**Hand-over note: waste dumpster for a shopping-arcade operator**

The customer has shops along narrow service passages and wants a front-load waste dumpster for mixed, often wet trade waste. We expect to sell 1,000 a year.

**Space and use**
- Existing bays are 850 mm deep. The bin must fit with its cover shut.
- It is rolled out broadside by hand, then lengthways along the passage, over rough asphalt and kerb edges.
- It holds at least 0.7 m³ to the rim and 400 kg. The rim is at most 1,050 mm above ground.
- Empty mass is at most 210 kg.
- One hand opens the cover from either end with 30 N or less. It stays open unheld, and opens and shuts by itself as the truck tips the bin.
- It stands outdoors, from -20 °C to sun-heated surfaces at 70 °C. It must hold liquid, and drain through a clear bore of at least 40 mm when hosed out.
- Empty, it must not tip under a 311 N horizontal pull at the rim.

**Truck interface, ANSI Z245.60 Type S**
- Inside the outboard pocket walls: 2,007 to 2,032 mm
- Across the inboard pocket faces: 1,867 mm at most
- Top of bin: at most 114 mm wider than the inboard faces
- Pocket clear height: 191 to 229 mm
- Pocket ceiling: at least 635 mm above ground
- Bump face to pocket rear: 724 to 1,079 mm

**Making and cost**
Our works makes welded steel containers. There is no budget for hard press dies, and parts must go together in a welding jig without machined fits. Aim for a works cost of $650.

---

**Loads from the truck and the passage**

Full, the bin weighs about 5,800 N: 3,900 N of waste and 1,900 N of bin. That gives these cases:
- Lifted: 2,900 N a side. A tilted fork puts it on the edge of a pocket mouth.
- Tipped: 2,900 N on each front corner.
- Level on four wheels: 1,450 N each. On uneven ground two opposite wheels may carry 2,900 N each.
- Set down hard: I allow 2.5 g, or 3,625 N a wheel, and a similar knock at the axle from a kerb.

Steel is kept to 0.6 of yield: 141 MPa for S235, 213 MPa for S355.

**Fitting a wide truck interface into a shallow bay**

1. **Body 1,829 wide, 610 deep, 711 high.** The truck fixes the width and the bay limits the depth, so height makes up the volume. Inside, 1.824 × 0.605 × 0.708 m is 0.78 m³. The rim stands 912 mm above ground.

2. **The pockets are shorter than the standard asks.** Bump face to pocket rear is 611 mm, not 724. A body 113 mm deeper would measure 875 mm over its shut lids and miss the bay. Pockets run on 113 mm behind the body would have no wall to weld to and would stand in the path of the hanging lids. Bump faces set 113 mm further forward would still fit the bay, but they would jut about 53 mm past the lids' front edge at knee height, in a narrow passage. I keep the front clear at that height and report the shortfall.

3. **Four swivel casters.** The bin leaves broadside and then travels lengthways. A fixed pair would suit only one of those directions. The bought casters have 152 × 51 mm wheels and are rated at 320 kg; the uneven-ground case is 296 kg. The front two have foot brakes, because a full bin of 590 kg could otherwise run into someone on sloping ground. Pushing the bin into its bay leaves both pedals pointing out to the front. A pedal that reached more than 164 mm from its kingpin would miss the bay, so the brakes are ordered with a reach of 146 mm: 280 + 145.6 in front and 280 + 125.6 behind make 831 mm.

**Getting the fork load into thin walls**

4. **Walls of 2.66 mm S235, grooved.** Walls of 3.42 mm would add about 21 kg and use up the mass allowance. Instead, each long wall has two V grooves about 17 mm deep, made on the press brake. The floor is 3.42 mm, with two full-length channels beneath.

5. **The side rail lies directly on the pocket.** The fork pushes up about 50 mm out from the wall, so each side sees 2,900 N × 0.05 m = 145 Nm. With air between pocket and rail, the 2.66 mm wall would take that alone. Three 75 mm stitches tie pocket to rail, and three gussets a side brace the pocket from below. The price is that the standard's 51 mm of clear wall for the fork tips is lost.

6. **Pockets of 4.76 mm S355.** I estimate 113 MPa at the mouth, still to be tested. S235 would leave little for a jerked lift. This grade needs a wide bend, so the inside radius is 9 mm.

7. **Bump plates of 4.76 mm S235.** They wrap the front corners at an inside radius of 6.2 mm, too tight for S355 of that thickness.

**Standing the bin on its wheels**

8. **An outrigger at each corner.** A caster pad welded straight to the floor would put the wheel load into 3.42 mm sheet. A 4.76 mm S355 outrigger spreads it to floor, long wall and side wall. It also lets the kingpin stand 280 mm from the middle. With the wheel trailing inward, 190 kg × 9.81 × 0.232 m = 432 Nm resists the rim pull of 311 N × 0.912 m = 284 Nm.

9. **Tapped pads, 12.7 mm thick.** Nuts above would be shut in by the outrigger and floor. Four 3/8-16 bolts a caster go in from below, with one diameter of thread engaged.

**A cover that one hand can lift**

10. **Two lids, not one.** A single lid would twist when lifted from one end, and would grow about 16 mm in hot sun. Each half grows about 8 mm and has 11 mm of room at its outer ear.

11. **Vacuum-formed HDPE.** Sheet of 4 mm over 927 × 762 mm weighs 2.7 kg, so the front edge lifts with about 13 N. A flat steel lid of 1.5 mm would need about 40 N. An injection mould might cost $150,000, or $75 a lid over the first year's 2,000; a forming tool suits the cost aim better.

12. **One rod, three ears, no stay.** Each lid swings 270.7° and hangs against the outriggers behind the bin. A stay would stop the lids falling open and shut on the truck. For a 200 N pull midway between ears, the 12.7 mm rod sees 0.203 × 200 × 919 / 201 = 186 MPa, so it is S355. A spacer and a set collar hold each lid beside the middle ear, so it grows outward only.

**Letting water out**

13. **A 1-1/2 NPT coupling low in the right wall.** Its thread clears about 44 mm; the next size down clears under 39. The bore is level with the floor, so only the thread crests hold water back, about 2 mm. The channels are open at their ends, and the rails have weeps or open ends.

**How each family is made**

- Floor: laser-cut flat.
- Walls, rails, channels, pockets, outriggers and bump plates: laser and press brake. At 1,000 bins a year this needs no special dies. Welded gaps of about 1 mm take up the brake's scatter.
- Gussets and ears: laser-cut flat, then tumbled.
- Caster pads: laser-cut, drilled and tapped in a jig.
- Lids: formed over a raised tool, routed, then drilled at a slant so that the drill passes over the next knuckle. Walls need draft and round corners.
- Hinge rod: galvanised bar, cut, chamfered and threaded.
- Bought: casters (two with foot brakes), bolts, nuts, washers, spacers, collars, set screws, drain coupling and plug.

**Order of assembly**

1. Weld the channels under the floor.
2. Set the side walls against the floor's ends, lower the long walls between them and clamp them out against the laps. Weld the tub and drain coupling.
3. Push each outrigger in until its nose meets the wall. Weld it, then its pad.
4. Add bump plates, pockets to a fork gauge, and gussets.
5. Add side rails, long rails and ears, the ears lined up on a dummy rod.
6. Test for leaks and paint, with the threads stoppered.
7. Bolt on the casters, the braked pair in front.
8. Lay on the lids, place spacers and collars, feed the rod through, and fit washers, lock nuts and set screws. Screw in the plug.

**Check against the brief**

| Target | Verdict |
|---|---|
| Bay 850 mm | Met: 831 mm with wheels and brake pedals swung fully out |
| Volume 0.7 m³ | Met: 0.78 |
| Rim 1,050 mm | Met: 912 |
| Empty mass 210 kg | Met: 190 |
| Rolls both ways | Directions met: all four casters swivel. Kerb edges by hand **missed** when full: with 2,900 N on the two leading wheels, a 10 mm edge takes 2,900 × 37.7 / 66 = 1,660 N. The customer must lay shallow ramps: at 1 in 20, the slope takes 290 N. Push on rough asphalt to be measured |
| 400 kg payload | Casters carry 296 kg against 320 with the waste spread evenly; heaped waste has to be worked out. Set-down shock of 370 kg a caster exceeds the rating: the maker must confirm it, or a stronger caster is needed. Shock and structure to be tested |
| Lid force 30 N | Met: about 13 |
| Lids stay open, and work on the truck | Hang at 270.7°, given 739 mm free behind the hinge. A bay's back wall prevents that: the customer must say whether bins are drawn out for filling, or a catch that frees itself on the truck must be designed. Truck action to be tested |
| -20 to 70 °C | Lid growth met: 8 mm in 11; knocks on the plastic parts in frost to be tested |
| Holds liquid | To be tested on every body |
| Drain 40 mm | Met: about 44 |
| 311 N pull | Met: 284 Nm against 432 |
| Outboard span | Met: 2,028 mm |
| Inboard span | Met: 1,839 mm over the bump plates |
| Top width | Met: 76 mm over the body |
| Pocket height; ceiling | Met: 200 mm; 832 mm |
| Bump face to pocket rear | **Missed: 611 mm against 724** |
| $650 | Not costed: steel, works hours and bought parts must be priced before release; served by brake-formed steel, formed lids and bought casters |

The haulier must accept the short pockets before release; otherwise the bump faces must stand 113 mm further forward. Brackets to carry 2,900 N a corner at that reach have still to be worked out, and the model doesn't have them.

Other points still open:
- Pocket mouths lie about 15 mm behind the bump face, where the standard asks 76. The haulier must accept this too, or the bump faces move forward as above.
- Narrow-set fork tips can strike the rail's corner behind the pockets. This also needs the haulier's answer, or lower pockets with their own bracing.
- The 5 mm joint between the lids lets rain in; a cover strip isn't in the model yet.
- Insides of the drained hollows stay bare steel, and need a wax spray that has still to be planned.
- Lengthways in the passage, one brake pedal points in under the floor and only the other is in easy reach. Whether that one brake holds a full bin of 590 kg on the steepest slope is to be tested.
- Pointing out to the front, the brake pedals jut about 53 mm past the lids' edge at ankle height, where someone can trip on them. The front casters must move 53 mm inward.
- Ends of the channel and outrigger welds have local stress peaks and need strain gauges in the set-down and kerb tests.

design.py (build123d, millimetres) builds the pieces and their assembly, and ends with product, the parts list, where each made piece names the folder of its shop programs. Its other words: bodies: what moves as one, the first standing still; joins: how the copies of a body hold; joints: a tree, each at 0 in the pose drawn; holds_by: the pair that keeps a setting, or hand, or load; stops: copies that meet at the end of a range; rolls: how it runs on the floor; order: each copy with the way it comes from, and how far; show: about six seconds of the product at work; comes_out: pulls right out; along: threaded on before the wire is fixed; carries: the load of its use; yearly: how many are made in a year; spec: the ratings, loads, sizes and flows of such a product.

FILE: design.py
"""Front-load dumpster, 1 cubic yard: a welded steel body, two formed lids and four swivel casters."""
from math import cos, radians, sin, tan

from build123d import *


# Steel, 12 gauge, 10 gauge and 3/16 inch, and its inside bend radii
WALL_T, SHEET_T, PLATE_T = 2.66, 3.42, 4.76
BEND_R, PLATE_R = 3.5, 9  # pockets and outriggers are S355, which takes a wide bend
HEEL, PLATE_HEEL = BEND_R + SHEET_T, PLATE_R + PLATE_T
CORNER_R, CHAMFER = 3, 1
FIT_GAP, BEAD_GAP = 1, 6  # room for the brake's scatter, which the welds fill, and for a fillet

# Swivel casters, 6 x 2 inch, 7-1/4 inch high
WHEEL_D, WHEEL_W, TREAD_R = 152, 51, 6
RIM_D, RIM_W, RIM_T, WEB_W, HUB_D, HUB_W, HUB_BORE = 102, 48, 8, 16, 46, 56, 13
LEG_T, LEG_GAP, LEG_TOP, LEG_R, LEG_ARC = 5, 57, 66, 19, (216, 164)
LEG_HOLE, LEG_HOLE_AT = 11, (21, 120)
AXLE_D, AXLE_L, AXLE_AF, AXLE_HEAD = 12.7, 91, 19, 9
TOP_W, TOP_L, TOP_T, TOP_R = 114.3, 101.6, 6.35, 9  # the standard 4 x 4-1/2 inch top plate
SLOT_W, BOLT_SPANS, SLOT_SPAN = 10.3, (92.1, 66.7), 76.2  # its bolt pattern, 3-5/8 x 2-5/8 slotted to 3 x 3 inch
BOLT_HOLES = [(side * BOLT_SPANS[0] / 2, end * BOLT_SPANS[1] / 2) for side in (1, -1) for end in (1, -1)]
RACE_D, RACE_H = 72, 7.5
CASTER_H, TRAIL, CASTER_X, CASTER_Y = 184, 48, 842, 280
SWIVEL_Z = CASTER_H - TOP_T - RACE_H
BRAKE_W, BRAKE_T, BRAKE_STEP, BRAKE_DROP, BRAKE_REACH = 44, 3, (85, 105), 15, 145  # short enough for the bay
CASTERS = [(-1, -1, -95), (1, -1, -87), (1, 1, -66), (-1, 1, -90)]  # side, end, way the wheel trails
PAD_W, PAD_L, PAD_T, KINGPIN_HOLE = 130, 114, 12.7, 40

# Body; the weld beads are left off
WIDTH, DEPTH, HEIGHT, LAP = 1829, 610, 711, 28
FLOOR_Z = CASTER_H + PAD_T + PLATE_T  # on pad and outrigger
WALL_Z, RIM_Z = FLOOR_Z + SHEET_T, FLOOR_Z + HEIGHT
WALL_H = RIM_Z - HEEL - WALL_Z
FLOOR_L, SKIRT_H = WIDTH - 2 * WALL_T, SHEET_T + PLATE_T  # the side walls run down past the floor and the outriggers
GROOVE_HEIGHTS, GROOVE_W, GROOVE_ANGLE = (226, 465), 56, 32
GROOVE_TONGUE = 0.75  # the share of each groove that runs on to the side walls
RAIL_W, RAIL_H = 38, 76
RAIL_LIP, RAIL_WEEPS = 22, 7  # a lip turned down inside the wall; notches in a long rail's lower leg

# Fork pockets: span (79 to 80 inch) and clear height (7-1/2 to 9 inch) of an ANSI Z245.60 Type S container;
# this shallow body makes them shorter than that standard asks, and they lie closer to the bump plates and the rail
FORK_SPAN, POCKET_H, POCKET_L = 2028, 200, 596
POCKET_Z = RIM_Z - RAIL_H - POCKET_H - 2 * PLATE_T  # tight under the side rail
POCKET_W = (FORK_SPAN - WIDTH) / 2
GUSSET_W, GUSSET_H, GUSSET_TIP = 90, 86, 4
GUSSET_PITCH = 290
BUMP_W, BUMP_L, BUMP_H, BUMP_Z = 100, 126, 200, 468

# Outriggers and floor channels
OUTRIGGER_W, OUTRIGGER_OUT, OUTRIGGER_SLOPE = 216, 59, 35
OUTRIGGER_UNDER = 115
OUTRIGGER_X = (FLOOR_L - OUTRIGGER_W) / 2
CHANNEL_W, CHANNEL_H, CHANNEL_Y, CHANNEL_SNIP, CHANNEL_TIP = 76, 25, 115, 20, 10

# Hinge
ROD_D, ROD_OUT = 12.7, 21
ROD_HOLE, ROD_THREAD, ROD_PLAY = 13.5, 22, 0.3  # the lock nuts stop short of squeezing the ears
HINGE_BACK, HINGE_UP = 23, 20
HINGE_Y, HINGE_Z = DEPTH / 2 + RAIL_W + HINGE_BACK, RIM_Z + HINGE_UP
EAR_X, EAR_R, EAR_LEAN, EAR_TOE = 919, 20, 35, 12
EAR_DROP = 40  # down the back of the rail
ROD_L = 2 * (EAR_X + ROD_OUT) + PLATE_T

# Lids, 36-1/2 x 30 inch, so that they lie on the side rails; ribs and knuckles are sized on the underside
LID_W, LID_L, LID_GAP, LID_TAIL, LID_R = 927, 762, 5, 23, 10
LID_GROWTH, RELIEF_L = 11, 65  # room at the outer ear: hot sun widens a lid by 8 mm
LID_T, LID_OPEN = 3, 270.7  # mean wall as formed; degrees until the lid hangs against an outrigger
LID_X, LID_Y = (LID_W + LID_GAP) / 2, HINGE_Y + LID_TAIL - LID_L / 2
DRAFT, EDGE_R, ROOT_R = 10, 6, 7
RIBS, RIB_PITCH, RIB_W, RIB_H, RIB_R = 8, 103, 66, 45, 18
ARCH_R, ARCH_Y, ARCH_ANGLE = 5000, -10, 10
NOSE_Y, NOSE_H, RAMP_ANGLE, TAIL_Y, TAIL_ANGLE = -350, 11, 15, 312, 42
LABEL_Y, LABEL_L, LABEL_ANGLE, LABEL_SUNK = 28, 250, 65, 1
KNUCKLES, KNUCKLE_PITCH, KNUCKLE_L, KNUCKLE_W, KNUCKLE_H, KNUCKLE_DRAFT = 4, 243, 130, 29, 33, 5
KNUCKLE_HOLE, HOLE_SLANT = 14, 15  # each end wall is drilled from above the next knuckle

# A spacer and a DIN 705 collar hold each lid by the end wall next to the middle ear, so that it grows outward only
SPACER = (13.1, 19, 31.75)  # bore, outside, length
COLLAR_BORE, COLLAR_D, COLLAR_W, COLLAR_X = 13, 22, 12, 46  # inside the knuckle
SET_D, SET_PITCH, SET_L, SET_AF, SET_SOCKET, SET_POINT = 6, 1, 5, 3, 2, 0.6

# Drain: 1-1/2 NPT half coupling and plug; the taped thread seals and stops on its taper, drawn parallel
PIPE_D, PIPE_PITCH, PIPE_THREAD, DRAIN_HOLE, PLUG_IN = 48.3, IN / 11.5, 18, 56.3, 14
COUPLING_D, COUPLING_L = 56, 29
PLUG_OUT, PLUG_AF, PLUG_HEAD = 4, 28.6, 21
DRAIN_UP = PIPE_D / 2  # the bore is level with the floor
DRAIN_X, DRAIN_Z = FLOOR_L / 2, WALL_Z + DRAIN_UP

# 1/2-13 UNC: pitch, lock nut (thread, flats, hexagon, height), SAE washer (bore, outside, thickness)
ROD_PITCH, ROD_NUT, ROD_WASHER = IN / 13, (ROD_D, 19, 12, 15), (13.5, 27, 2.4)
# 3/8-16 UNC x 5/8 serrated flange bolt
BOLT_D, BOLT_PITCH, BOLT_L, BOLT_AF, BOLT_HEAD, FLANGE_D, FLANGE_T = 9.525, IN / 16, 15.9, 14.3, 8.5, 19, 1.5


def slope(angle):
    return tan(radians(angle))


def bent(corners, t=SHEET_T, r=BEND_R):
    """Section of a bent sheet, from the corners of its middle line."""
    with BuildSketch() as section:
        with BuildLine():
            FilletPolyline(*corners, radius=r + t / 2)
        trace(line_width=t)
    return section.sketch


def make_floor():
    with BuildPart() as floor:
        with BuildSketch():
            RectangleRounded(FLOOR_L, DEPTH, CORNER_R)
        extrude(amount=SHEET_T)
    return floor.part


def make_floor_channel():  # stiffens the floor; its legs run out to the side walls, and both ends are open to drain
    y, z, end = (CHANNEL_W - SHEET_T) / 2, SHEET_T / 2 - CHANNEL_H, FLOOR_L / 2 - FIT_GAP
    with BuildPart() as channel:
        with BuildSketch(Plane.YZ):
            add(bent([(-y, 0), (-y, z), (y, z), (y, 0)]))
        extrude(amount=end, both=True)
        with BuildSketch(Plane.XZ):
            Polygon((end, -CHANNEL_TIP), (end - CHANNEL_SNIP, HEEL - CHANNEL_H),
                    (end - CHANNEL_SNIP, -CHANNEL_H), (end, -CHANNEL_H), align=None)
            mirror(about=Plane.YZ)
        extrude(amount=CHANNEL_W, both=True, mode=Mode.SUBTRACT)
    return channel.part


def make_outrigger():
    """Carries a caster under any corner of the floor; it is pushed on until its folded nose meets the wall."""
    mid, angle = PLATE_T / 2, radians(OUTRIGGER_SLOPE)
    apex = OUTRIGGER_OUT - PLATE_HEEL + (PLATE_R + mid) / tan(angle / 2)
    y = mid * sin(angle)
    z = (apex - y) * tan(angle) - mid
    with BuildPart() as outrigger:
        with BuildSketch(Plane.YZ):
            add(bent([(-y, z), (-apex, -mid), (OUTRIGGER_UNDER, -mid)], PLATE_T, PLATE_R))
        extrude(amount=OUTRIGGER_W / 2, both=True)
        # Either end steps round a side wall's lap
        with Locations(Pos(0, -y, z) * Rot(OUTRIGGER_SLOPE, 0, 0)), GridLocations(OUTRIGGER_W, 0, 2, 1):
            Box(2 * (LAP + FIT_GAP - WALL_T), 2 * WALL_T / cos(angle), 2 * PLATE_T, mode=Mode.SUBTRACT)
    return outrigger.part


def groove(z, share=1.0):
    """Corners of a wall's V groove, or of that share of it nearest the root."""
    half, root = share * GROOVE_W / 2, WALL_T / 2 + GROOVE_W / 2 * slope(GROOVE_ANGLE)
    edge = root - half * slope(GROOVE_ANGLE)
    return [(edge, z - half), (root, z), (edge, z + half)]


def make_long_wall():
    """Goes in between the side walls, and is clamped out against their laps."""
    (lower, upper), end, tongue = GROOVE_HEIGHTS, FLOOR_L / 2 - FIT_GAP, BEND_R - FIT_GAP
    with BuildPart() as wall:
        with BuildSketch(Plane.YZ):
            add(bent([(WALL_T / 2, 0), *groove(lower), *groove(upper), (WALL_T / 2, WALL_H)], WALL_T))
        extrude(amount=end, both=True)
        # The ends clear the side walls' bends, while the grooves run on to make a tight seam
        with BuildSketch(Plane.YZ.offset(-end), Plane.YZ.offset(end - tongue)):
            Rectangle(GROOVE_W, 2 * HEIGHT)
            add([bent(groove(z, GROOVE_TONGUE), 2 * WALL_T) for z in GROOVE_HEIGHTS], mode=Mode.SUBTRACT)
        extrude(amount=tongue, mode=Mode.SUBTRACT)
    return wall.part


def make_left_wall():
    x, y = -WALL_T / 2, (DEPTH + WALL_T) / 2
    with BuildPart() as wall:
        with BuildSketch():
            add(bent([(-LAP, -y), (x, -y), (x, y), (-LAP, y)], WALL_T))
        extrude(amount=WALL_H)
        with Locations((x, 0, -SKIRT_H / 2)):
            Box(WALL_T, DEPTH - 2 * (BEND_R + FIT_GAP), SKIRT_H)
    return wall.part


def make_right_wall():
    with BuildPart() as wall:
        add(make_left_wall())
        with Locations(Plane.YZ * Pos(0, DRAIN_UP)):  # locates the drain coupling, which stops on the floor's edge
            Hole(DRAIN_HOLE / 2)
    return wall.part


def rail(length, gap):
    """G section that hooks over a wall of that length, mitred at both ends; its lower leg stops that gap short of the wall."""
    mid, end = SHEET_T / 2, length / 2
    web, lip, low = mid - RAIL_W, WALL_T + mid, mid - RAIL_H
    outer, inner, back = RAIL_W - HEEL, BEND_R - WALL_T, WALL_T + SHEET_T
    with BuildPart() as part:
        with BuildSketch(Plane.YZ):
            add(bent([(-gap, low), (web, low), (web, -mid), (lip, -mid), (lip, -RAIL_LIP)]))
        extrude(amount=end + outer, both=True)
        with BuildSketch():
            Polygon((end + outer, -outer), (end + outer, back), (end - back, back),
                    (end - back, -inner), (end + inner, -inner), align=None)
            mirror(about=Plane.YZ)
        extrude(amount=-RAIL_H, mode=Mode.SUBTRACT)
        with Locations((0, web, -RAIL_H / 2)):  # the webs meet corner to corner
            Box(length + 2 * (RAIL_W - SHEET_T), SHEET_T, RAIL_H - 2 * HEEL)
    return part.part


def make_side_rail():  # lies on the pocket, clear of its seam, and drains at both ends of it
    return rail(DEPTH, BEAD_GAP)


def make_long_rail():
    with BuildPart() as part:
        add(rail(WIDTH, FIT_GAP))
        with Locations((0, 0, SHEET_T / 2 - RAIL_H)), GridLocations(WIDTH / (RAIL_WEEPS - 1), 0, RAIL_WEEPS, 1):
            Box(2 * (LAP + FIT_GAP), 2 * BEAD_GAP, SHEET_T, mode=Mode.SUBTRACT)  # weeps; the outer ones clear the laps
    return part.part


def make_right_pocket():
    """The fork lifts its top leg against the side rail; of plate, because a tilted fork bears on the edge of the mouth."""
    x, low = POCKET_W + PLATE_T / 2, PLATE_T / 2
    top = low + POCKET_H + PLATE_T
    with BuildPart() as pocket:
        with BuildSketch(Plane.XZ):
            add(bent([(0, low), (x, low), (x, top), (0, top)], PLATE_T, PLATE_R))
        extrude(amount=POCKET_L / 2, both=True)
        with Locations((0, -DEPTH / 2 - WALL_T, low)):  # clears the bump plate
            Box(2 * PLATE_T, 2 * (BUMP_L + FIT_GAP), PLATE_T, mode=Mode.SUBTRACT)
    return pocket.part


def make_left_pocket():
    return mirror(make_right_pocket(), Plane.YZ)


def make_gusset():
    with BuildPart() as gusset:
        with BuildSketch(Plane.XZ):
            Polygon((0, 0), (0, -GUSSET_H), (GUSSET_TIP, -GUSSET_H), (GUSSET_W, -GUSSET_TIP), (GUSSET_W, 0), align=None)
        extrude(amount=SHEET_T / 2, both=True)
    return gusset.part


def make_bump_plate():
    """Takes the truck's fork carrier; bent past square, it bears on the side wall's lap and on the front wall."""
    mid = PLATE_T / 2
    proud = (LAP + mid) * WALL_T / (BUMP_W - LAP)
    with BuildPart() as plate:
        with BuildSketch():
            add(bent([(-BUMP_W, WALL_T - mid), (mid, -mid - proud), (mid, BUMP_L)], PLATE_T, BEND_R + WALL_T))
        extrude(amount=BUMP_H / 2, both=True)
        front = plate.edges().filter_by(Axis.Y, tolerance=5).group_by(Axis.X)[0]
        side = plate.edges().filter_by(Axis.X).group_by(Axis.Y)[-1]
        fillet(front + side, CORNER_R)
    return plate.part


def make_hinge_ear():
    """Notched over the rear rail's corner; the origin is on the rod."""
    y, z = -HINGE_BACK, -HINGE_UP
    with BuildPart() as ear:
        with BuildSketch(Plane.YZ) as outline:
            with BuildLine():
                eye = CenterArc((0, 0), EAR_R, -EAR_LEAN, 180)
                Polyline(eye @ 1, (y - EAR_TOE, z + PLATE_T), (y - EAR_TOE, z), (y, z),
                         (y, z - EAR_DROP), (y + PLATE_T, z - EAR_DROP), eye @ 0)
            make_face()
            fillet(outline.vertices().sort_by_distance((y, z))[0], CORNER_R)
            Circle(ROD_HOLE / 2, mode=Mode.SUBTRACT)
        extrude(amount=PLATE_T / 2, both=True)
    return ear.part


def make_hinge_rod():
    with BuildPart() as rod:
        with Locations(Plane.YZ):
            Cylinder(ROD_D / 2, ROD_L)
        chamfer(rod.edges().filter_by(GeomType.CIRCLE), CHAMFER)
    return rod.part


def lid_rib(skin):
    """An arched rib with round shoulders, a flat ramp at its nose and a steeper one at its tail."""
    high, foot, top = 2 * RIB_H, RIB_W / 2 + skin, RIB_H + skin
    arch = Axis((ARCH_R * slope(DRAFT), ARCH_Y, -ARCH_R), (1, 0, slope(DRAFT)))  # square to the flank, which stays flat
    with BuildPart() as rib:
        with BuildSketch(Plane.XZ.offset(-ARCH_Y), mode=Mode.PRIVATE) as half:
            Polygon((-foot, -RIB_H), (foot + RIB_H * slope(DRAFT), -RIB_H),
                    (foot - top * slope(DRAFT), top), (-foot, top), align=None)
            fillet(half.vertices().sort_by_distance((foot, top))[0], RIB_R + skin)
        revolve(half.sketch.rotate(arch, -ARCH_ANGLE / 2).faces(), arch, ARCH_ANGLE)
        with BuildSketch(Plane.YZ):
            Polygon((NOSE_Y, NOSE_H), (NOSE_Y - NOSE_H * slope(DRAFT), 0), (TAIL_Y, 0),
                    (TAIL_Y - high / slope(TAIL_ANGLE), high), (NOSE_Y + (high - NOSE_H) / slope(RAMP_ANGLE), high), align=None)
            if skin:
                offset(amount=skin, kind=Kind.INTERSECTION)
        extrude(amount=RIB_W, mode=Mode.INTERSECT)
        ends = rib.faces().filter_by(GeomType.PLANE).filter_by(lambda face: abs(face.normal_at().Y) > 0.1)
        fillet(ends.edges().filter_by(lambda edge: edge.center().X > 1 and edge.center().Z > 1), EDGE_R + skin)
        mirror(about=Plane.YZ)
    return rib.part


def lid_label_pad(skin):
    """Fills part of the valley between the two middle ribs."""
    with BuildPart() as pad:
        with BuildSketch(Plane.YZ) as side:
            with Locations((LABEL_Y, 0)):
                Trapezoid(LABEL_L + 2 * skin / sin(radians(LABEL_ANGLE)), 2 * RIB_H, LABEL_ANGLE, align=(Align.CENTER, Align.MIN))
            with Locations((ARCH_Y, RIB_H - ARCH_R)):
                Circle(ARCH_R - LABEL_SUNK + skin, mode=Mode.INTERSECT)
            fillet(side.vertices().sort_by(Axis.Y)[-2:], EDGE_R + skin)
        extrude(amount=RIB_PITCH / 2, both=True)
    return pad.part


def lid_knuckle(skin):
    with BuildPart() as knuckle:
        with BuildSketch():
            Rectangle(KNUCKLE_L + 2 * skin, KNUCKLE_W + 2 * skin)
        extrude(amount=KNUCKLE_H + skin, taper=KNUCKLE_DRAFT)
        fillet(knuckle.edges().filter_by_position(Axis.Z, 1, RIB_H), EDGE_R + skin)
    return knuckle.part


def lid_holes():
    """A plane in each end wall of each knuckle; its normal points up the drill."""
    wall = Pos((KNUCKLE_L + LID_T) / 2 - HINGE_UP * slope(KNUCKLE_DRAFT), 0, HINGE_UP) * Rot(0, 90 - HOLE_SLANT, 0)
    return [Plane(Pos(0, HINGE_Y) * knuckle * Rot(0, 0, turn) * wall)
            for knuckle in GridLocations(KNUCKLE_PITCH, 0, KNUCKLES, 1).local_locations for turn in (0, 180)]


def lid_outline():
    """The trim line, relieved over the rear rail, where the lid swings between the ears."""
    tail = EAR_X - PLATE_T / 2 - LID_GROWTH - LID_X
    with BuildSketch() as outline:
        with Locations((0, LID_Y - LID_L / 2)):
            Rectangle(LID_W, LID_L - RELIEF_L, align=(Align.CENTER, Align.MIN))
            Rectangle(2 * tail, LID_L, align=(Align.CENTER, Align.MIN))
        fillet(outline.vertices(), LID_R)
    return outline.sketch


def lid_form(skin, margin):
    """All that lies under the lid's underside (skin 0) or its top (skin LID_T), on a slab."""
    with BuildPart() as form:
        with BuildSketch(Plane.XY.offset(skin)), Locations((0, LID_Y)):
            Rectangle(LID_W + 2 * margin, LID_L + 2 * margin)
        extrude(amount=-RIB_H)
        with GridLocations(RIB_PITCH, 0, RIBS, 1):
            add(lid_rib(skin))
        with Locations((0, HINGE_Y)), GridLocations(KNUCKLE_PITCH, 0, KNUCKLES, 1):
            add(lid_knuckle(skin))
        flange = form.faces().filter_by(Plane.XY).sort_by(Axis.Z)[1]
        fillet(flange.inner_wires().edges(), ROOT_R - skin)
        add(lid_label_pad(skin))
    return form.part


def make_lid():
    with BuildPart() as lid:
        add(lid_form(LID_T, margin=LID_R))
        add(lid_form(0, margin=2 * LID_R), mode=Mode.SUBTRACT)
        extrude(lid_outline(), amount=2 * RIB_H, both=True, mode=Mode.INTERSECT)
        with Locations(lid_holes()):
            Cylinder(KNUCKLE_HOLE / 2, 4 * LID_T, mode=Mode.SUBTRACT)
    return lid.part


def pad_blank():  # the hole takes a weld and the kingpin's head
    with BuildPart() as blank:
        with BuildSketch():
            RectangleRounded(PAD_W, PAD_L, TOP_R)
        extrude(amount=PAD_T)
        Hole(KINGPIN_HOLE / 2)
    return blank.part


def make_caster_pad():  # seats the caster's whole top plate, and is tapped for its four bolts
    with BuildPart() as pad:
        add(pad_blank())
        with Locations(BOLT_HOLES):
            Hole(BOLT_D / 2)
    return pad.part


def make_caster_plate():
    with BuildPart() as plate:
        with BuildSketch():
            RectangleRounded(TOP_W, TOP_L, TOP_R)
        extrude(amount=-TOP_T)
        with BuildSketch():
            SlotArc(Edge.make_line(BOLT_HOLES[0], (SLOT_SPAN / 2, SLOT_SPAN / 2)), SLOT_W)
            mirror(about=Plane.YZ)
            mirror(about=Plane.XZ)
        extrude(amount=-TOP_T, mode=Mode.SUBTRACT)
        with BuildSketch():
            Circle(RACE_D / 2)
        extrude(amount=-TOP_T - RACE_H)
        chamfer(plate.edges().group_by(Axis.Z)[0], CORNER_R)
    return plate.part


def make_caster_yoke():
    """With its axle bolt and nut; the origin is on the ground, under the kingpin."""
    top, axle, outside = SWIVEL_Z - RACE_H, (TRAIL, WHEEL_D / 2), LEG_GAP / 2 + LEG_T
    y, z = outside - LEG_T / 2, top - LEG_T / 2
    with BuildPart() as yoke:
        with BuildSketch(Plane.YZ):
            add(bent([(-y, 0), (-y, z), (y, z), (y, 0)], LEG_T))
        extrude(amount=WHEEL_D, both=True)
        with BuildSketch(Plane.XZ):
            with BuildLine():
                toe = CenterArc(axle, LEG_R, *LEG_ARC)
                Polyline(toe @ 1, (LEG_TOP / 2, top), (-LEG_TOP / 2, top), (-LEG_TOP / 2, top - RACE_H), toe @ 0)
            make_face()
            with Locations(LEG_HOLE_AT):
                Circle(LEG_HOLE / 2, mode=Mode.SUBTRACT)
        extrude(amount=WHEEL_D, both=True, mode=Mode.INTERSECT)
        with BuildSketch(Plane.XY.offset(SWIVEL_Z)):
            Circle(RACE_D / 2)
        extrude(amount=-RACE_H - LEG_T / 2)
        with Locations(Plane.XZ * Pos(*axle)):
            Cylinder(AXLE_D / 2, AXLE_L)
        with BuildSketch(Plane.XZ.offset(outside), Plane.XZ.offset(-outside - AXLE_HEAD)), Locations(axle):
            RegularPolygon(AXLE_AF / 2, 6, major_radius=False)
        extrude(amount=AXLE_HEAD)
    return yoke.part

def make_caster_brake():
    """Foot brake of a front caster, drawn released and without its cam; the origin is the yoke's."""
    z = SWIVEL_Z - RACE_H - LEG_T - BRAKE_T / 2  # under the yoke's top, clear of the tread
    with BuildPart() as brake:
        with BuildSketch(Plane.XZ):
            add(bent([(0, z), (BRAKE_STEP[0], z), (BRAKE_STEP[1], z - BRAKE_DROP), (BRAKE_REACH, z - BRAKE_DROP)], BRAKE_T))
        extrude(amount=BRAKE_W / 2, both=True)
        fillet(brake.edges().filter_by(Axis.Z).group_by(Axis.X)[-1], 3 * CORNER_R)
    return brake.part


def make_caster_wheel():
    """Web, hub, rim and tread."""
    with BuildPart() as wheel:
        with BuildSketch() as section:
            for d, width in ((WHEEL_D - 2 * TREAD_R, WEB_W), (HUB_D, HUB_W)):
                Rectangle(d / 2, width, align=(Align.MIN, Align.CENTER))
            with Locations((RIM_D / 2, 0)):
                Rectangle(2 * RIM_T, RIM_W, align=(Align.MIN, Align.CENTER))
            fillet(section.vertices().filter_by_position(Axis.X, HUB_D / 2 - 1, RIM_D / 2 + 1), CORNER_R)
            with Locations((WHEEL_D / 2, 0)):
                RectangleRounded((WHEEL_D - RIM_D) / 2 - RIM_T, WHEEL_W, TREAD_R, align=(Align.MAX, Align.CENTER))
        revolve(axis=Axis.Y)
        with Locations(Plane.XZ):
            Hole(HUB_BORE / 2)
    return wheel.part


def make_drain_coupling():
    with BuildPart() as coupling:
        with BuildSketch():
            Circle(COUPLING_D / 2)
        extrude(amount=COUPLING_L)
        chamfer(coupling.edges().sort_by(Axis.Z)[-1], CHAMFER)
        Hole(PIPE_D / 2)
    return coupling.part

def make_drain_plug():
    with BuildPart() as plug:
        with BuildSketch(Plane.XY.offset(-PLUG_IN)):
            Circle(PIPE_D / 2)
        extrude(amount=PLUG_IN + PLUG_OUT)
        with BuildSketch(Plane.XY.offset(PLUG_OUT)):
            RectangleRounded(PLUG_AF, PLUG_AF, CORNER_R)
        extrude(amount=PLUG_HEAD)
        chamfer(plug.edges().group_by(Axis.Z)[-1], 2 * CHAMFER)
    return plug.part


def make_caster_bolt():
    with BuildPart() as bolt:
        with BuildSketch():
            Circle(BOLT_D / 2)
        extrude(amount=BOLT_L)
        chamfer(bolt.edges().sort_by(Axis.Z)[-1], CHAMFER)
        with BuildSketch():
            Circle(FLANGE_D / 2)
        extrude(amount=-FLANGE_T)
        with BuildSketch():
            RegularPolygon(BOLT_AF / 2, 6, major_radius=False)
        extrude(amount=-BOLT_HEAD)
    return bolt.part


def make_lid_collar():
    with BuildPart() as collar:
        with BuildSketch(Plane.YZ):
            Circle(COLLAR_D / 2)
        extrude(amount=COLLAR_W / 2, both=True)
        chamfer(collar.edges().filter_by(GeomType.CIRCLE), CHAMFER)
        with Locations(Plane.YZ):
            Hole(COLLAR_BORE / 2)
        Cylinder(SET_D / 2, COLLAR_D, align=(Align.CENTER, Align.CENTER, Align.MAX), mode=Mode.SUBTRACT)
    return collar.part


def make_set_screw():
    with BuildPart() as screw:
        with BuildSketch():
            Circle(SET_D / 2)
        extrude(amount=-SET_L)
        chamfer(screw.edges().sort_by(Axis.Z)[0], SET_POINT)
        with BuildSketch():
            RegularPolygon(SET_AF / 2, 6, major_radius=False)
        extrude(amount=-SET_SOCKET, mode=Mode.SUBTRACT)
    return screw.part


def make_nut(thread, flats, hexagon, height):
    with BuildPart() as nut:
        with BuildSketch():
            RegularPolygon(flats / 2, 6, major_radius=False)
        extrude(amount=hexagon)
        with BuildSketch():
            Circle(flats / 2 - CHAMFER)
        extrude(amount=height)
        Hole(thread / 2)
    return nut.part


def make_washer(bore, outside, thickness):
    with BuildPart() as washer:
        with BuildSketch():
            Circle(outside / 2)
        extrude(amount=thickness)
        Hole(bore / 2)
    return washer.part


if __name__ == "__main__":
    channel, outrigger, long_wall, gusset = make_floor_channel(), make_outrigger(), make_long_wall(), make_gusset()
    long_rail, side_rail, bump_plate = make_long_rail(), make_side_rail(), make_bump_plate()
    ear, lid, pad, bolt = make_hinge_ear(), make_lid(), make_caster_pad(), make_caster_bolt()
    plate, yoke, wheel, brake = make_caster_plate(), make_caster_yoke(), make_caster_wheel(), make_caster_brake()
    rod_washer, rod_nut = make_washer(*ROD_WASHER), make_nut(*ROD_NUT)
    spacer, collar, set_screw = make_washer(*SPACER), make_lid_collar(), make_set_screw()

    turns = [Rot(0, 0, 0), Rot(0, 0, 180)]  # right then left, or front then rear
    pads = [Pos(side * CASTER_X, end * CASTER_Y, CASTER_H) for side, end, _ in CASTERS]
    swivels = [Pos(side * CASTER_X, end * CASTER_Y) * Rot(0, 0, way) for side, end, way in CASTERS]
    gussets = [Pos(side * (WIDTH / 2 + PLATE_T * (row < 0)), row * GUSSET_PITCH, POCKET_Z) * turns[side < 0]
               for side in (1, -1) for row in (-1, 0, 1)]  # the front ones stand on the bump plates
    bumps = [Pos(0, -DEPTH / 2 - WALL_T, BUMP_Z + BUMP_H / 2) * Rot(0, flip, 0) * Pos(WIDTH / 2, 0) for flip in (0, 180)]
    rod_halves = [Pos(0, HINGE_Y, HINGE_Z) * turn for turn in turns]
    spacers = [at * Rot(0, 90, 0) * Pos(0, 0, PLATE_T / 2) for at in rod_halves]
    rod_ends = [at * Pos(0, 0, EAR_X + ROD_PLAY) for at in spacers]
    collars = [at * Pos(COLLAR_X, 0) for at in rod_halves]
    drain = Pos(DRAIN_X, 0, DRAIN_Z) * Rot(0, 90, 0)

    assembly = Compound(children=[
        Pos(0, 0, FLOOR_Z) * make_floor(),  # Floor-1
        *[turn * Pos(0, -CHANNEL_Y, FLOOR_Z) * channel for turn in turns],  # Floor channel
        *[Pos(side * OUTRIGGER_X, end * DEPTH / 2, FLOOR_Z) * turns[end > 0] * outrigger for side, end, _ in CASTERS],  # Outrigger
        *[turn * Pos(0, -DEPTH / 2, WALL_Z) * long_wall for turn in turns],  # Long wall
        Pos(WIDTH / 2, 0, WALL_Z) * make_right_wall(),  # Right wall-1
        turns[1] * Pos(WIDTH / 2, 0, WALL_Z) * make_left_wall(),  # Left wall-1
        *[turn * Pos(0, -DEPTH / 2, RIM_Z) * long_rail for turn in turns],  # Long rail
        *[turn * Pos(WIDTH / 2, 0, RIM_Z) * Rot(0, 0, 90) * side_rail for turn in turns],  # Side rail
        *[at * bump_plate for at in bumps],  # Bump plate
        Pos(WIDTH / 2, 0, POCKET_Z) * make_right_pocket(),  # Right pocket-1
        Pos(-WIDTH / 2, 0, POCKET_Z) * make_left_pocket(),  # Left pocket-1
        *[at * gusset for at in gussets],  # Gusset
        *[Pos(x, HINGE_Y, HINGE_Z) * ear for x in (-EAR_X, 0, EAR_X)],  # Hinge ear
        *[Pos(x, 0, RIM_Z) * lid for x in (LID_X, -LID_X)],  # Lid
        Pos(0, HINGE_Y, HINGE_Z) * make_hinge_rod(),  # Hinge rod-1
        *[at * spacer for at in spacers],  # Lid spacer
        *[at * collar for at in collars],  # Lid collar
        *[at * Rot(180, 0, 0) * Pos(0, 0, ROD_D / 2 + SET_L) * set_screw for at in collars],  # Set screw
        *[at * rod_washer for at in rod_ends],  # Rod washer
        *[at * Pos(0, 0, ROD_WASHER[2]) * rod_nut for at in rod_ends],  # Rod nut
        *[at * pad for at in pads],  # Caster pad
        *[at * plate for at in pads],  # Caster plate
        *[at * yoke for at in swivels],  # Caster yoke
        *[at * brake for at in swivels[:2]],  # Caster brake
        *[at * Pos(TRAIL, 0, WHEEL_D / 2) * wheel for at in swivels],  # Caster wheel
        *[at * Pos(*hole, -TOP_T) * bolt for at in pads for hole in BOLT_HOLES],  # Caster bolt
        drain * make_drain_coupling(),  # Drain coupling-1
        drain * Pos(0, 0, COUPLING_L) * make_drain_plug(),  # Drain plug-1
    ])

STEEL, STRONG_STEEL = "mild steel S235", "structural steel S355"  # the second for the rod and the plates that stand out
PAINTED = {"material": STEEL, "finish": "#f7a606 paint"}
PLATED = {"material": "steel", "finish": "zinc steel"}
SHEETS = ["Floor", "Floor channel", "Long wall", "Right wall", "Left wall", "Long rail", "Side rail", "Gusset", "Bump plate"]
PLATES = ["Outrigger", "Right pocket", "Left pocket", "Hinge ear"]
CASTER = "swivel plate caster 152 x 51, 320 kg"
SIDES = [(1, "Right", 1), (2, "Left", -1)]
UP, DOWN = [0, 0, 1], [0, 0, -1]
PAYLOAD, TARE = 3900, 1900  # newtons
FORK_Y = 288  # where a tilted fork bears, at the front or the rear mouth
PLUG_FREE = 7 * 360


def put(*copies, way=UP, travel=60):
    return {"put": list(copies), "from": way, "travel": travel}


def thread(male, d, pitch, start, end):
    return {"male": male, "d": d, "pitch": pitch, "from": start, "to": end}


# All welds are MIG. Continuous seams seal the floor, the corners with their reliefs and the drain coupling, and carry
# pockets, outriggers, pads and ears; bump plates are left open below. Rails are stitched between their weeps, and floor
# channels along both legs, the last stitch running on across the gap to the side wall. Three stitches, 75 long with
# a 5 mm throat, tie each pocket to its side rail: one at each mouth and one midway.
welds = [("Drain coupling-1", "Right wall-1"), *[(f"Hinge ear-{n}", "Long rail-2") for n in (1, 2, 3)]]
for n, hand, side in SIDES:
    wall, pocket, bump = f"{hand} wall-1", f"{hand} pocket-1", f"Bump plate-{n}"
    welds += [(piece, "Floor-1") for piece in (f"Floor channel-{n}", f"Long wall-{n}", wall)]
    welds += [(wall, f"Long wall-{k}") for k in (1, 2)]
    welds += [(piece, wall) for piece in (bump, pocket, f"Side rail-{n}")]
    welds += [(bump, "Long wall-1"), (pocket, bump), (pocket, f"Side rail-{n}")]
    welds += [(f"Gusset-{3 * n - k}", piece) for k, back in enumerate((wall, wall, bump)) for piece in (pocket, back)]
    welds += [(f"Long rail-{n}", piece) for piece in (f"Long wall-{n}", "Side rail-1", "Side rail-2")]

caster_joints, caster_steps = [], []
for n, (side, end, way) in enumerate(CASTERS, 1):
    x, y, dx, dy = side * CASTER_X, end * CASTER_Y, cos(radians(way)), sin(radians(way))
    walls = (f"Long wall-{1 + (end > 0)}", "Right wall-1" if side > 0 else "Left wall-1")
    welds += [(f"Outrigger-{n}", piece) for piece in (*walls, "Floor-1", f"Caster pad-{n}")]
    caster_joints += [
        {"name": f"swivel {n}", "type": "hinge", "on": "bin", "moves": f"yoke {n}", "at": [x, y, SWIVEL_Z], "axis": UP},
        {"name": f"axle {n}", "type": "hinge", "on": f"yoke {n}", "moves": f"wheel {n}",
         "at": [x + TRAIL * dx, y + TRAIL * dy, WHEEL_D / 2], "axis": [-dy, dx, 0]}]
    brakes = [f"Caster brake-{n}"] if end < 0 else []  # the caster's maker welds them on
    welds += [(copy, f"Caster yoke-{n}") for copy in brakes]
    caster_steps += [
        put(f"Caster plate-{n}", f"Caster yoke-{n}", f"Caster wheel-{n}", way=DOWN),
        *[put(copy, way=[dx, dy, 0], travel=BRAKE_REACH) for copy in brakes],  # shown by itself, but comes on the caster
        # The bolts go in over the wheel or beside the brake; the wheel is swung aside to tighten each to 35 Nm
        *[{"put": [f"Caster bolt-{k}"], "path": [[0, 0, -BOLT_L - BOLT_PITCH / 2], [*hole, 0]]}
          for k, hole in enumerate(BOLT_HOLES, 4 * n - 3)]]

product = {
    "name": "Front-load dumpster, 1 cubic yard, on casters",
    "yearly": 1000,
    "pieces": {
        **{name: {"folder": name.lower().replace(" ", "_"), **PAINTED, "material": steel}
           for names, steel in ((SHEETS, STEEL), (PLATES, STRONG_STEEL)) for name in names},
        "Caster pad": {"folder": "caster_pad", **PAINTED,
                       "threads": [thread(False, BOLT_D, BOLT_PITCH, [*hole, 0], [*hole, PAD_T]) for hole in BOLT_HOLES]},
        "Lid": {"folder": "lid", "material": "HDPE", "finish": "#44464a plastic"},
        "Hinge rod": {"folder": "hinge_rod", **PLATED, "material": STRONG_STEEL, "threads": [
            thread(True, ROD_D, ROD_PITCH, [side * ROD_L / 2, 0, 0], [side * (ROD_L / 2 - ROD_THREAD), 0, 0]) for side in (-1, 1)]},
        "Rod washer": {"bought": "flat washer 1/2 SAE", **PLATED, "grams": 8},
        "Rod nut": {"bought": "nylon-insert lock nut 1/2-13 UNC", **PLATED, "grams": 19,
                    "threads": [thread(False, ROD_D, ROD_PITCH, [0, 0, 0], [0, 0, ROD_NUT[2]])]},
        "Lid spacer": {"bought": "round spacer 13.1 x 19 x 31.75", **PLATED, "grams": 37},
        "Lid collar": {"bought": "set collar DIN 705 A, 13 x 22 x 12", **PLATED, "grams": 22,
                       "threads": [thread(False, SET_D, SET_PITCH, [0, 0, -COLLAR_D / 2], [0, 0, -COLLAR_BORE / 2])]},
        "Set screw": {"bought": "ISO4026 M6x5", **PLATED},
        "Caster bolt": {"bought": "serrated hex flange bolt 3/8-16 UNC x 5/8, grade 5", **PLATED, "grams": 20,
                        "threads": [thread(True, BOLT_D, BOLT_PITCH, [0, 0, 0], [0, 0, BOLT_L])]},
        "Caster plate": {"bought": CASTER, "material": "steel", "finish": "zinc steel", "grams": 750},
        "Caster yoke": {"bought": CASTER, "material": "steel", "finish": "#c9a558 paint", "grams": 950},
        "Caster brake": {"bought": f"foot brake, 146 reach, on {CASTER}", **PLATED, "grams": 155},
        "Caster wheel": {"bought": CASTER, "material": "PA6", "finish": "#aaa69e plastic", "grams": 700},
        "Drain coupling": {"bought": "weld-on half coupling 1-1/2 NPT", **PAINTED, "grams": 160,
                           "threads": [thread(False, PIPE_D, PIPE_PITCH, [0, 0, COUPLING_L], [0, 0, COUPLING_L - PIPE_THREAD])]},
        "Drain plug": {"bought": "square-head pipe plug 1-1/2 NPT", "material": "PP", "finish": "#c79a3c plastic", "grams": 45,
                       "threads": [thread(True, PIPE_D, PIPE_PITCH, [0, 0, PLUG_OUT], [0, 0, -PLUG_IN])]},
    },
    # The hinge rod, with all that sits on it, is free to turn in the ears but is counted with the bin
    "bodies": {"bin": ["Floor-1"], "lid 1": ["Lid-1"], "lid 2": ["Lid-2"], "plug": ["Drain plug-1"],
               **{f"{part} {n}": [f"Caster {part}-{n}"] for part in ("yoke", "wheel") for n in (1, 2, 3, 4)},
               **{f"yoke {n}": [f"Caster yoke-{n}", f"Caster brake-{n}"] for n in (1, 2)}},  # the front two have brakes
    "joins": [[*pair, "weld"] for pair in welds],
    "joints": [
        # No stay: a lid is held up by hand or hangs behind the bin, and must fall open and shut when the truck tips it
        *[{"name": f"lid {n}", "type": "hinge", "on": "bin", "moves": f"lid {n}", "at": [side * LID_X, HINGE_Y, HINGE_Z],
           "axis": [-1, 0, 0], "range": [0, LID_OPEN], "holds_by": "hand"} for n, _, side in SIDES],
        {"name": "plug", "type": "screw", "on": "bin", "moves": "plug", "at": [DRAIN_X + COUPLING_L, 0, DRAIN_Z],
         "axis": [1, 0, 0], "pitch": PIPE_PITCH, "range": [0, PLUG_FREE], "comes_out": True},
        *caster_joints],
    # A shut lid lies on three rails; only the front one is named
    "stops": [{"joint": f"lid {n}", "at": at, "between": [f"Lid-{n}", stop]}
              for n in (1, 2) for at, stop in ((0, "Long rail-1"), (LID_OPEN, f"Outrigger-{n + 2}"))],
    "rolls": {"along": [0, 1, 0], "wheels": [[f"axle {n}", f"Caster wheel-{n}"] for n in (1, 2, 3, 4)]},
    "order": [  # the steel is set and tacked in a jig; each seam is welded before a later piece covers it
        {"put": ["Floor-1"]},
        put("Floor channel-1", "Floor channel-2", way=DOWN),
        *[put(f"{hand} wall-1", way=[side, 0, 0]) for _, hand, side in SIDES],
        *[{"put": [f"Long wall-{n}"], "path": [[0, way * GROOVE_W, 0], [0, 0, HEIGHT]]} for n, way in ((1, 1), (2, -1))],
        put("Drain coupling-1", way=[1, 0, 0]),
        # Here the tub is seal welded from inside, but from below where the seam passes the drain, and the coupling from outside
        *[put(f"Outrigger-{n}", way=[0, end, 0], travel=OUTRIGGER_W) for n, (_, end, _) in enumerate(CASTERS, 1)],
        put(*[f"Caster pad-{n}" for n in (1, 2, 3, 4)], way=DOWN),
        put("Bump plate-1", "Bump plate-2", way=[0, -1, 0], travel=2 * BUMP_L),
        *[put(*copies, way=[side, 0, 0], travel=BUMP_L) for n, hand, side in SIDES for copies in (
            [f"{hand} pocket-1"], [f"Gusset-{3 * n - k}" for k in (2, 1, 0)])],
        put("Side rail-1", "Side rail-2", travel=2 * RAIL_H),
        put("Long rail-1", "Long rail-2", travel=2 * RAIL_H),
        put("Hinge ear-1", "Hinge ear-2", "Hinge ear-3"),
        # Here the body is deburred, tried for leaks and painted, with stoppers in the drain and the pads' threads
        *caster_steps,
        put("Lid-1", "Lid-2"),
        put("Lid spacer-1", "Lid spacer-2"),
        put("Lid collar-1", "Lid collar-2", way=DOWN),
        put("Hinge rod-1", way=[1, 0, 0], travel=ROD_L + RAIL_W),
        *[put(f"{piece}-{n}", way=[side, 0, 0]) for n, _, side in SIDES for piece in ("Rod washer", "Rod nut")],
        put("Set screw-1", "Set screw-2", way=DOWN),
        # The rod's bare ends are touched up with zinc-rich paint
        put("Drain plug-1", way=[1, 0, 0])],
    "show": [
        {"move": {"lid 1": 100}, "seconds": 1},
        {"move": {"lid 1": 270, "lid 2": 100}, "seconds": 1.4},
        {"move": {"lid 1": 0, "lid 2": 0}, "seconds": 1.7},
        {"move": {f"swivel {n}": -90 - way for n, (_, _, way) in enumerate(CASTERS, 1)}, "seconds": 0.7},
        {"move": {"roll": 300}, "seconds": 1.4}],
    "carries": [{"on": ["Floor-1"], "newtons": PAYLOAD}],
    "spec": {
        "size": [2040, None, 960], "grams": 190000,
        "loads": [{"on": copy, "newtons": (PAYLOAD + TARE) / 2, "way": way, "at": at}  # lifted, then tipped on its front
                  for n, hand, side in SIDES for copy, way, at in (
                      (f"{hand} pocket-1", UP, [side * (WIDTH + POCKET_W) / 2, side * FORK_Y, POCKET_Z + PLATE_T + POCKET_H]),
                      (f"Bump plate-{n}", [0, 1, 0], [side * (WIDTH - BUMP_W) / 2, -DEPTH / 2 - PLATE_T, BUMP_Z + BUMP_H / 2]))],
        "flows": [{"of": "water", "bar": 0.07, "in": [DRAIN_X + 1, 0, DRAIN_Z], "out": [DRAIN_X + COUPLING_L - 1, 0, DRAIN_Z],
                   "open": {"plug": PLUG_FREE}, "shut": {"plug": 0}, "bore": 38}]},
}
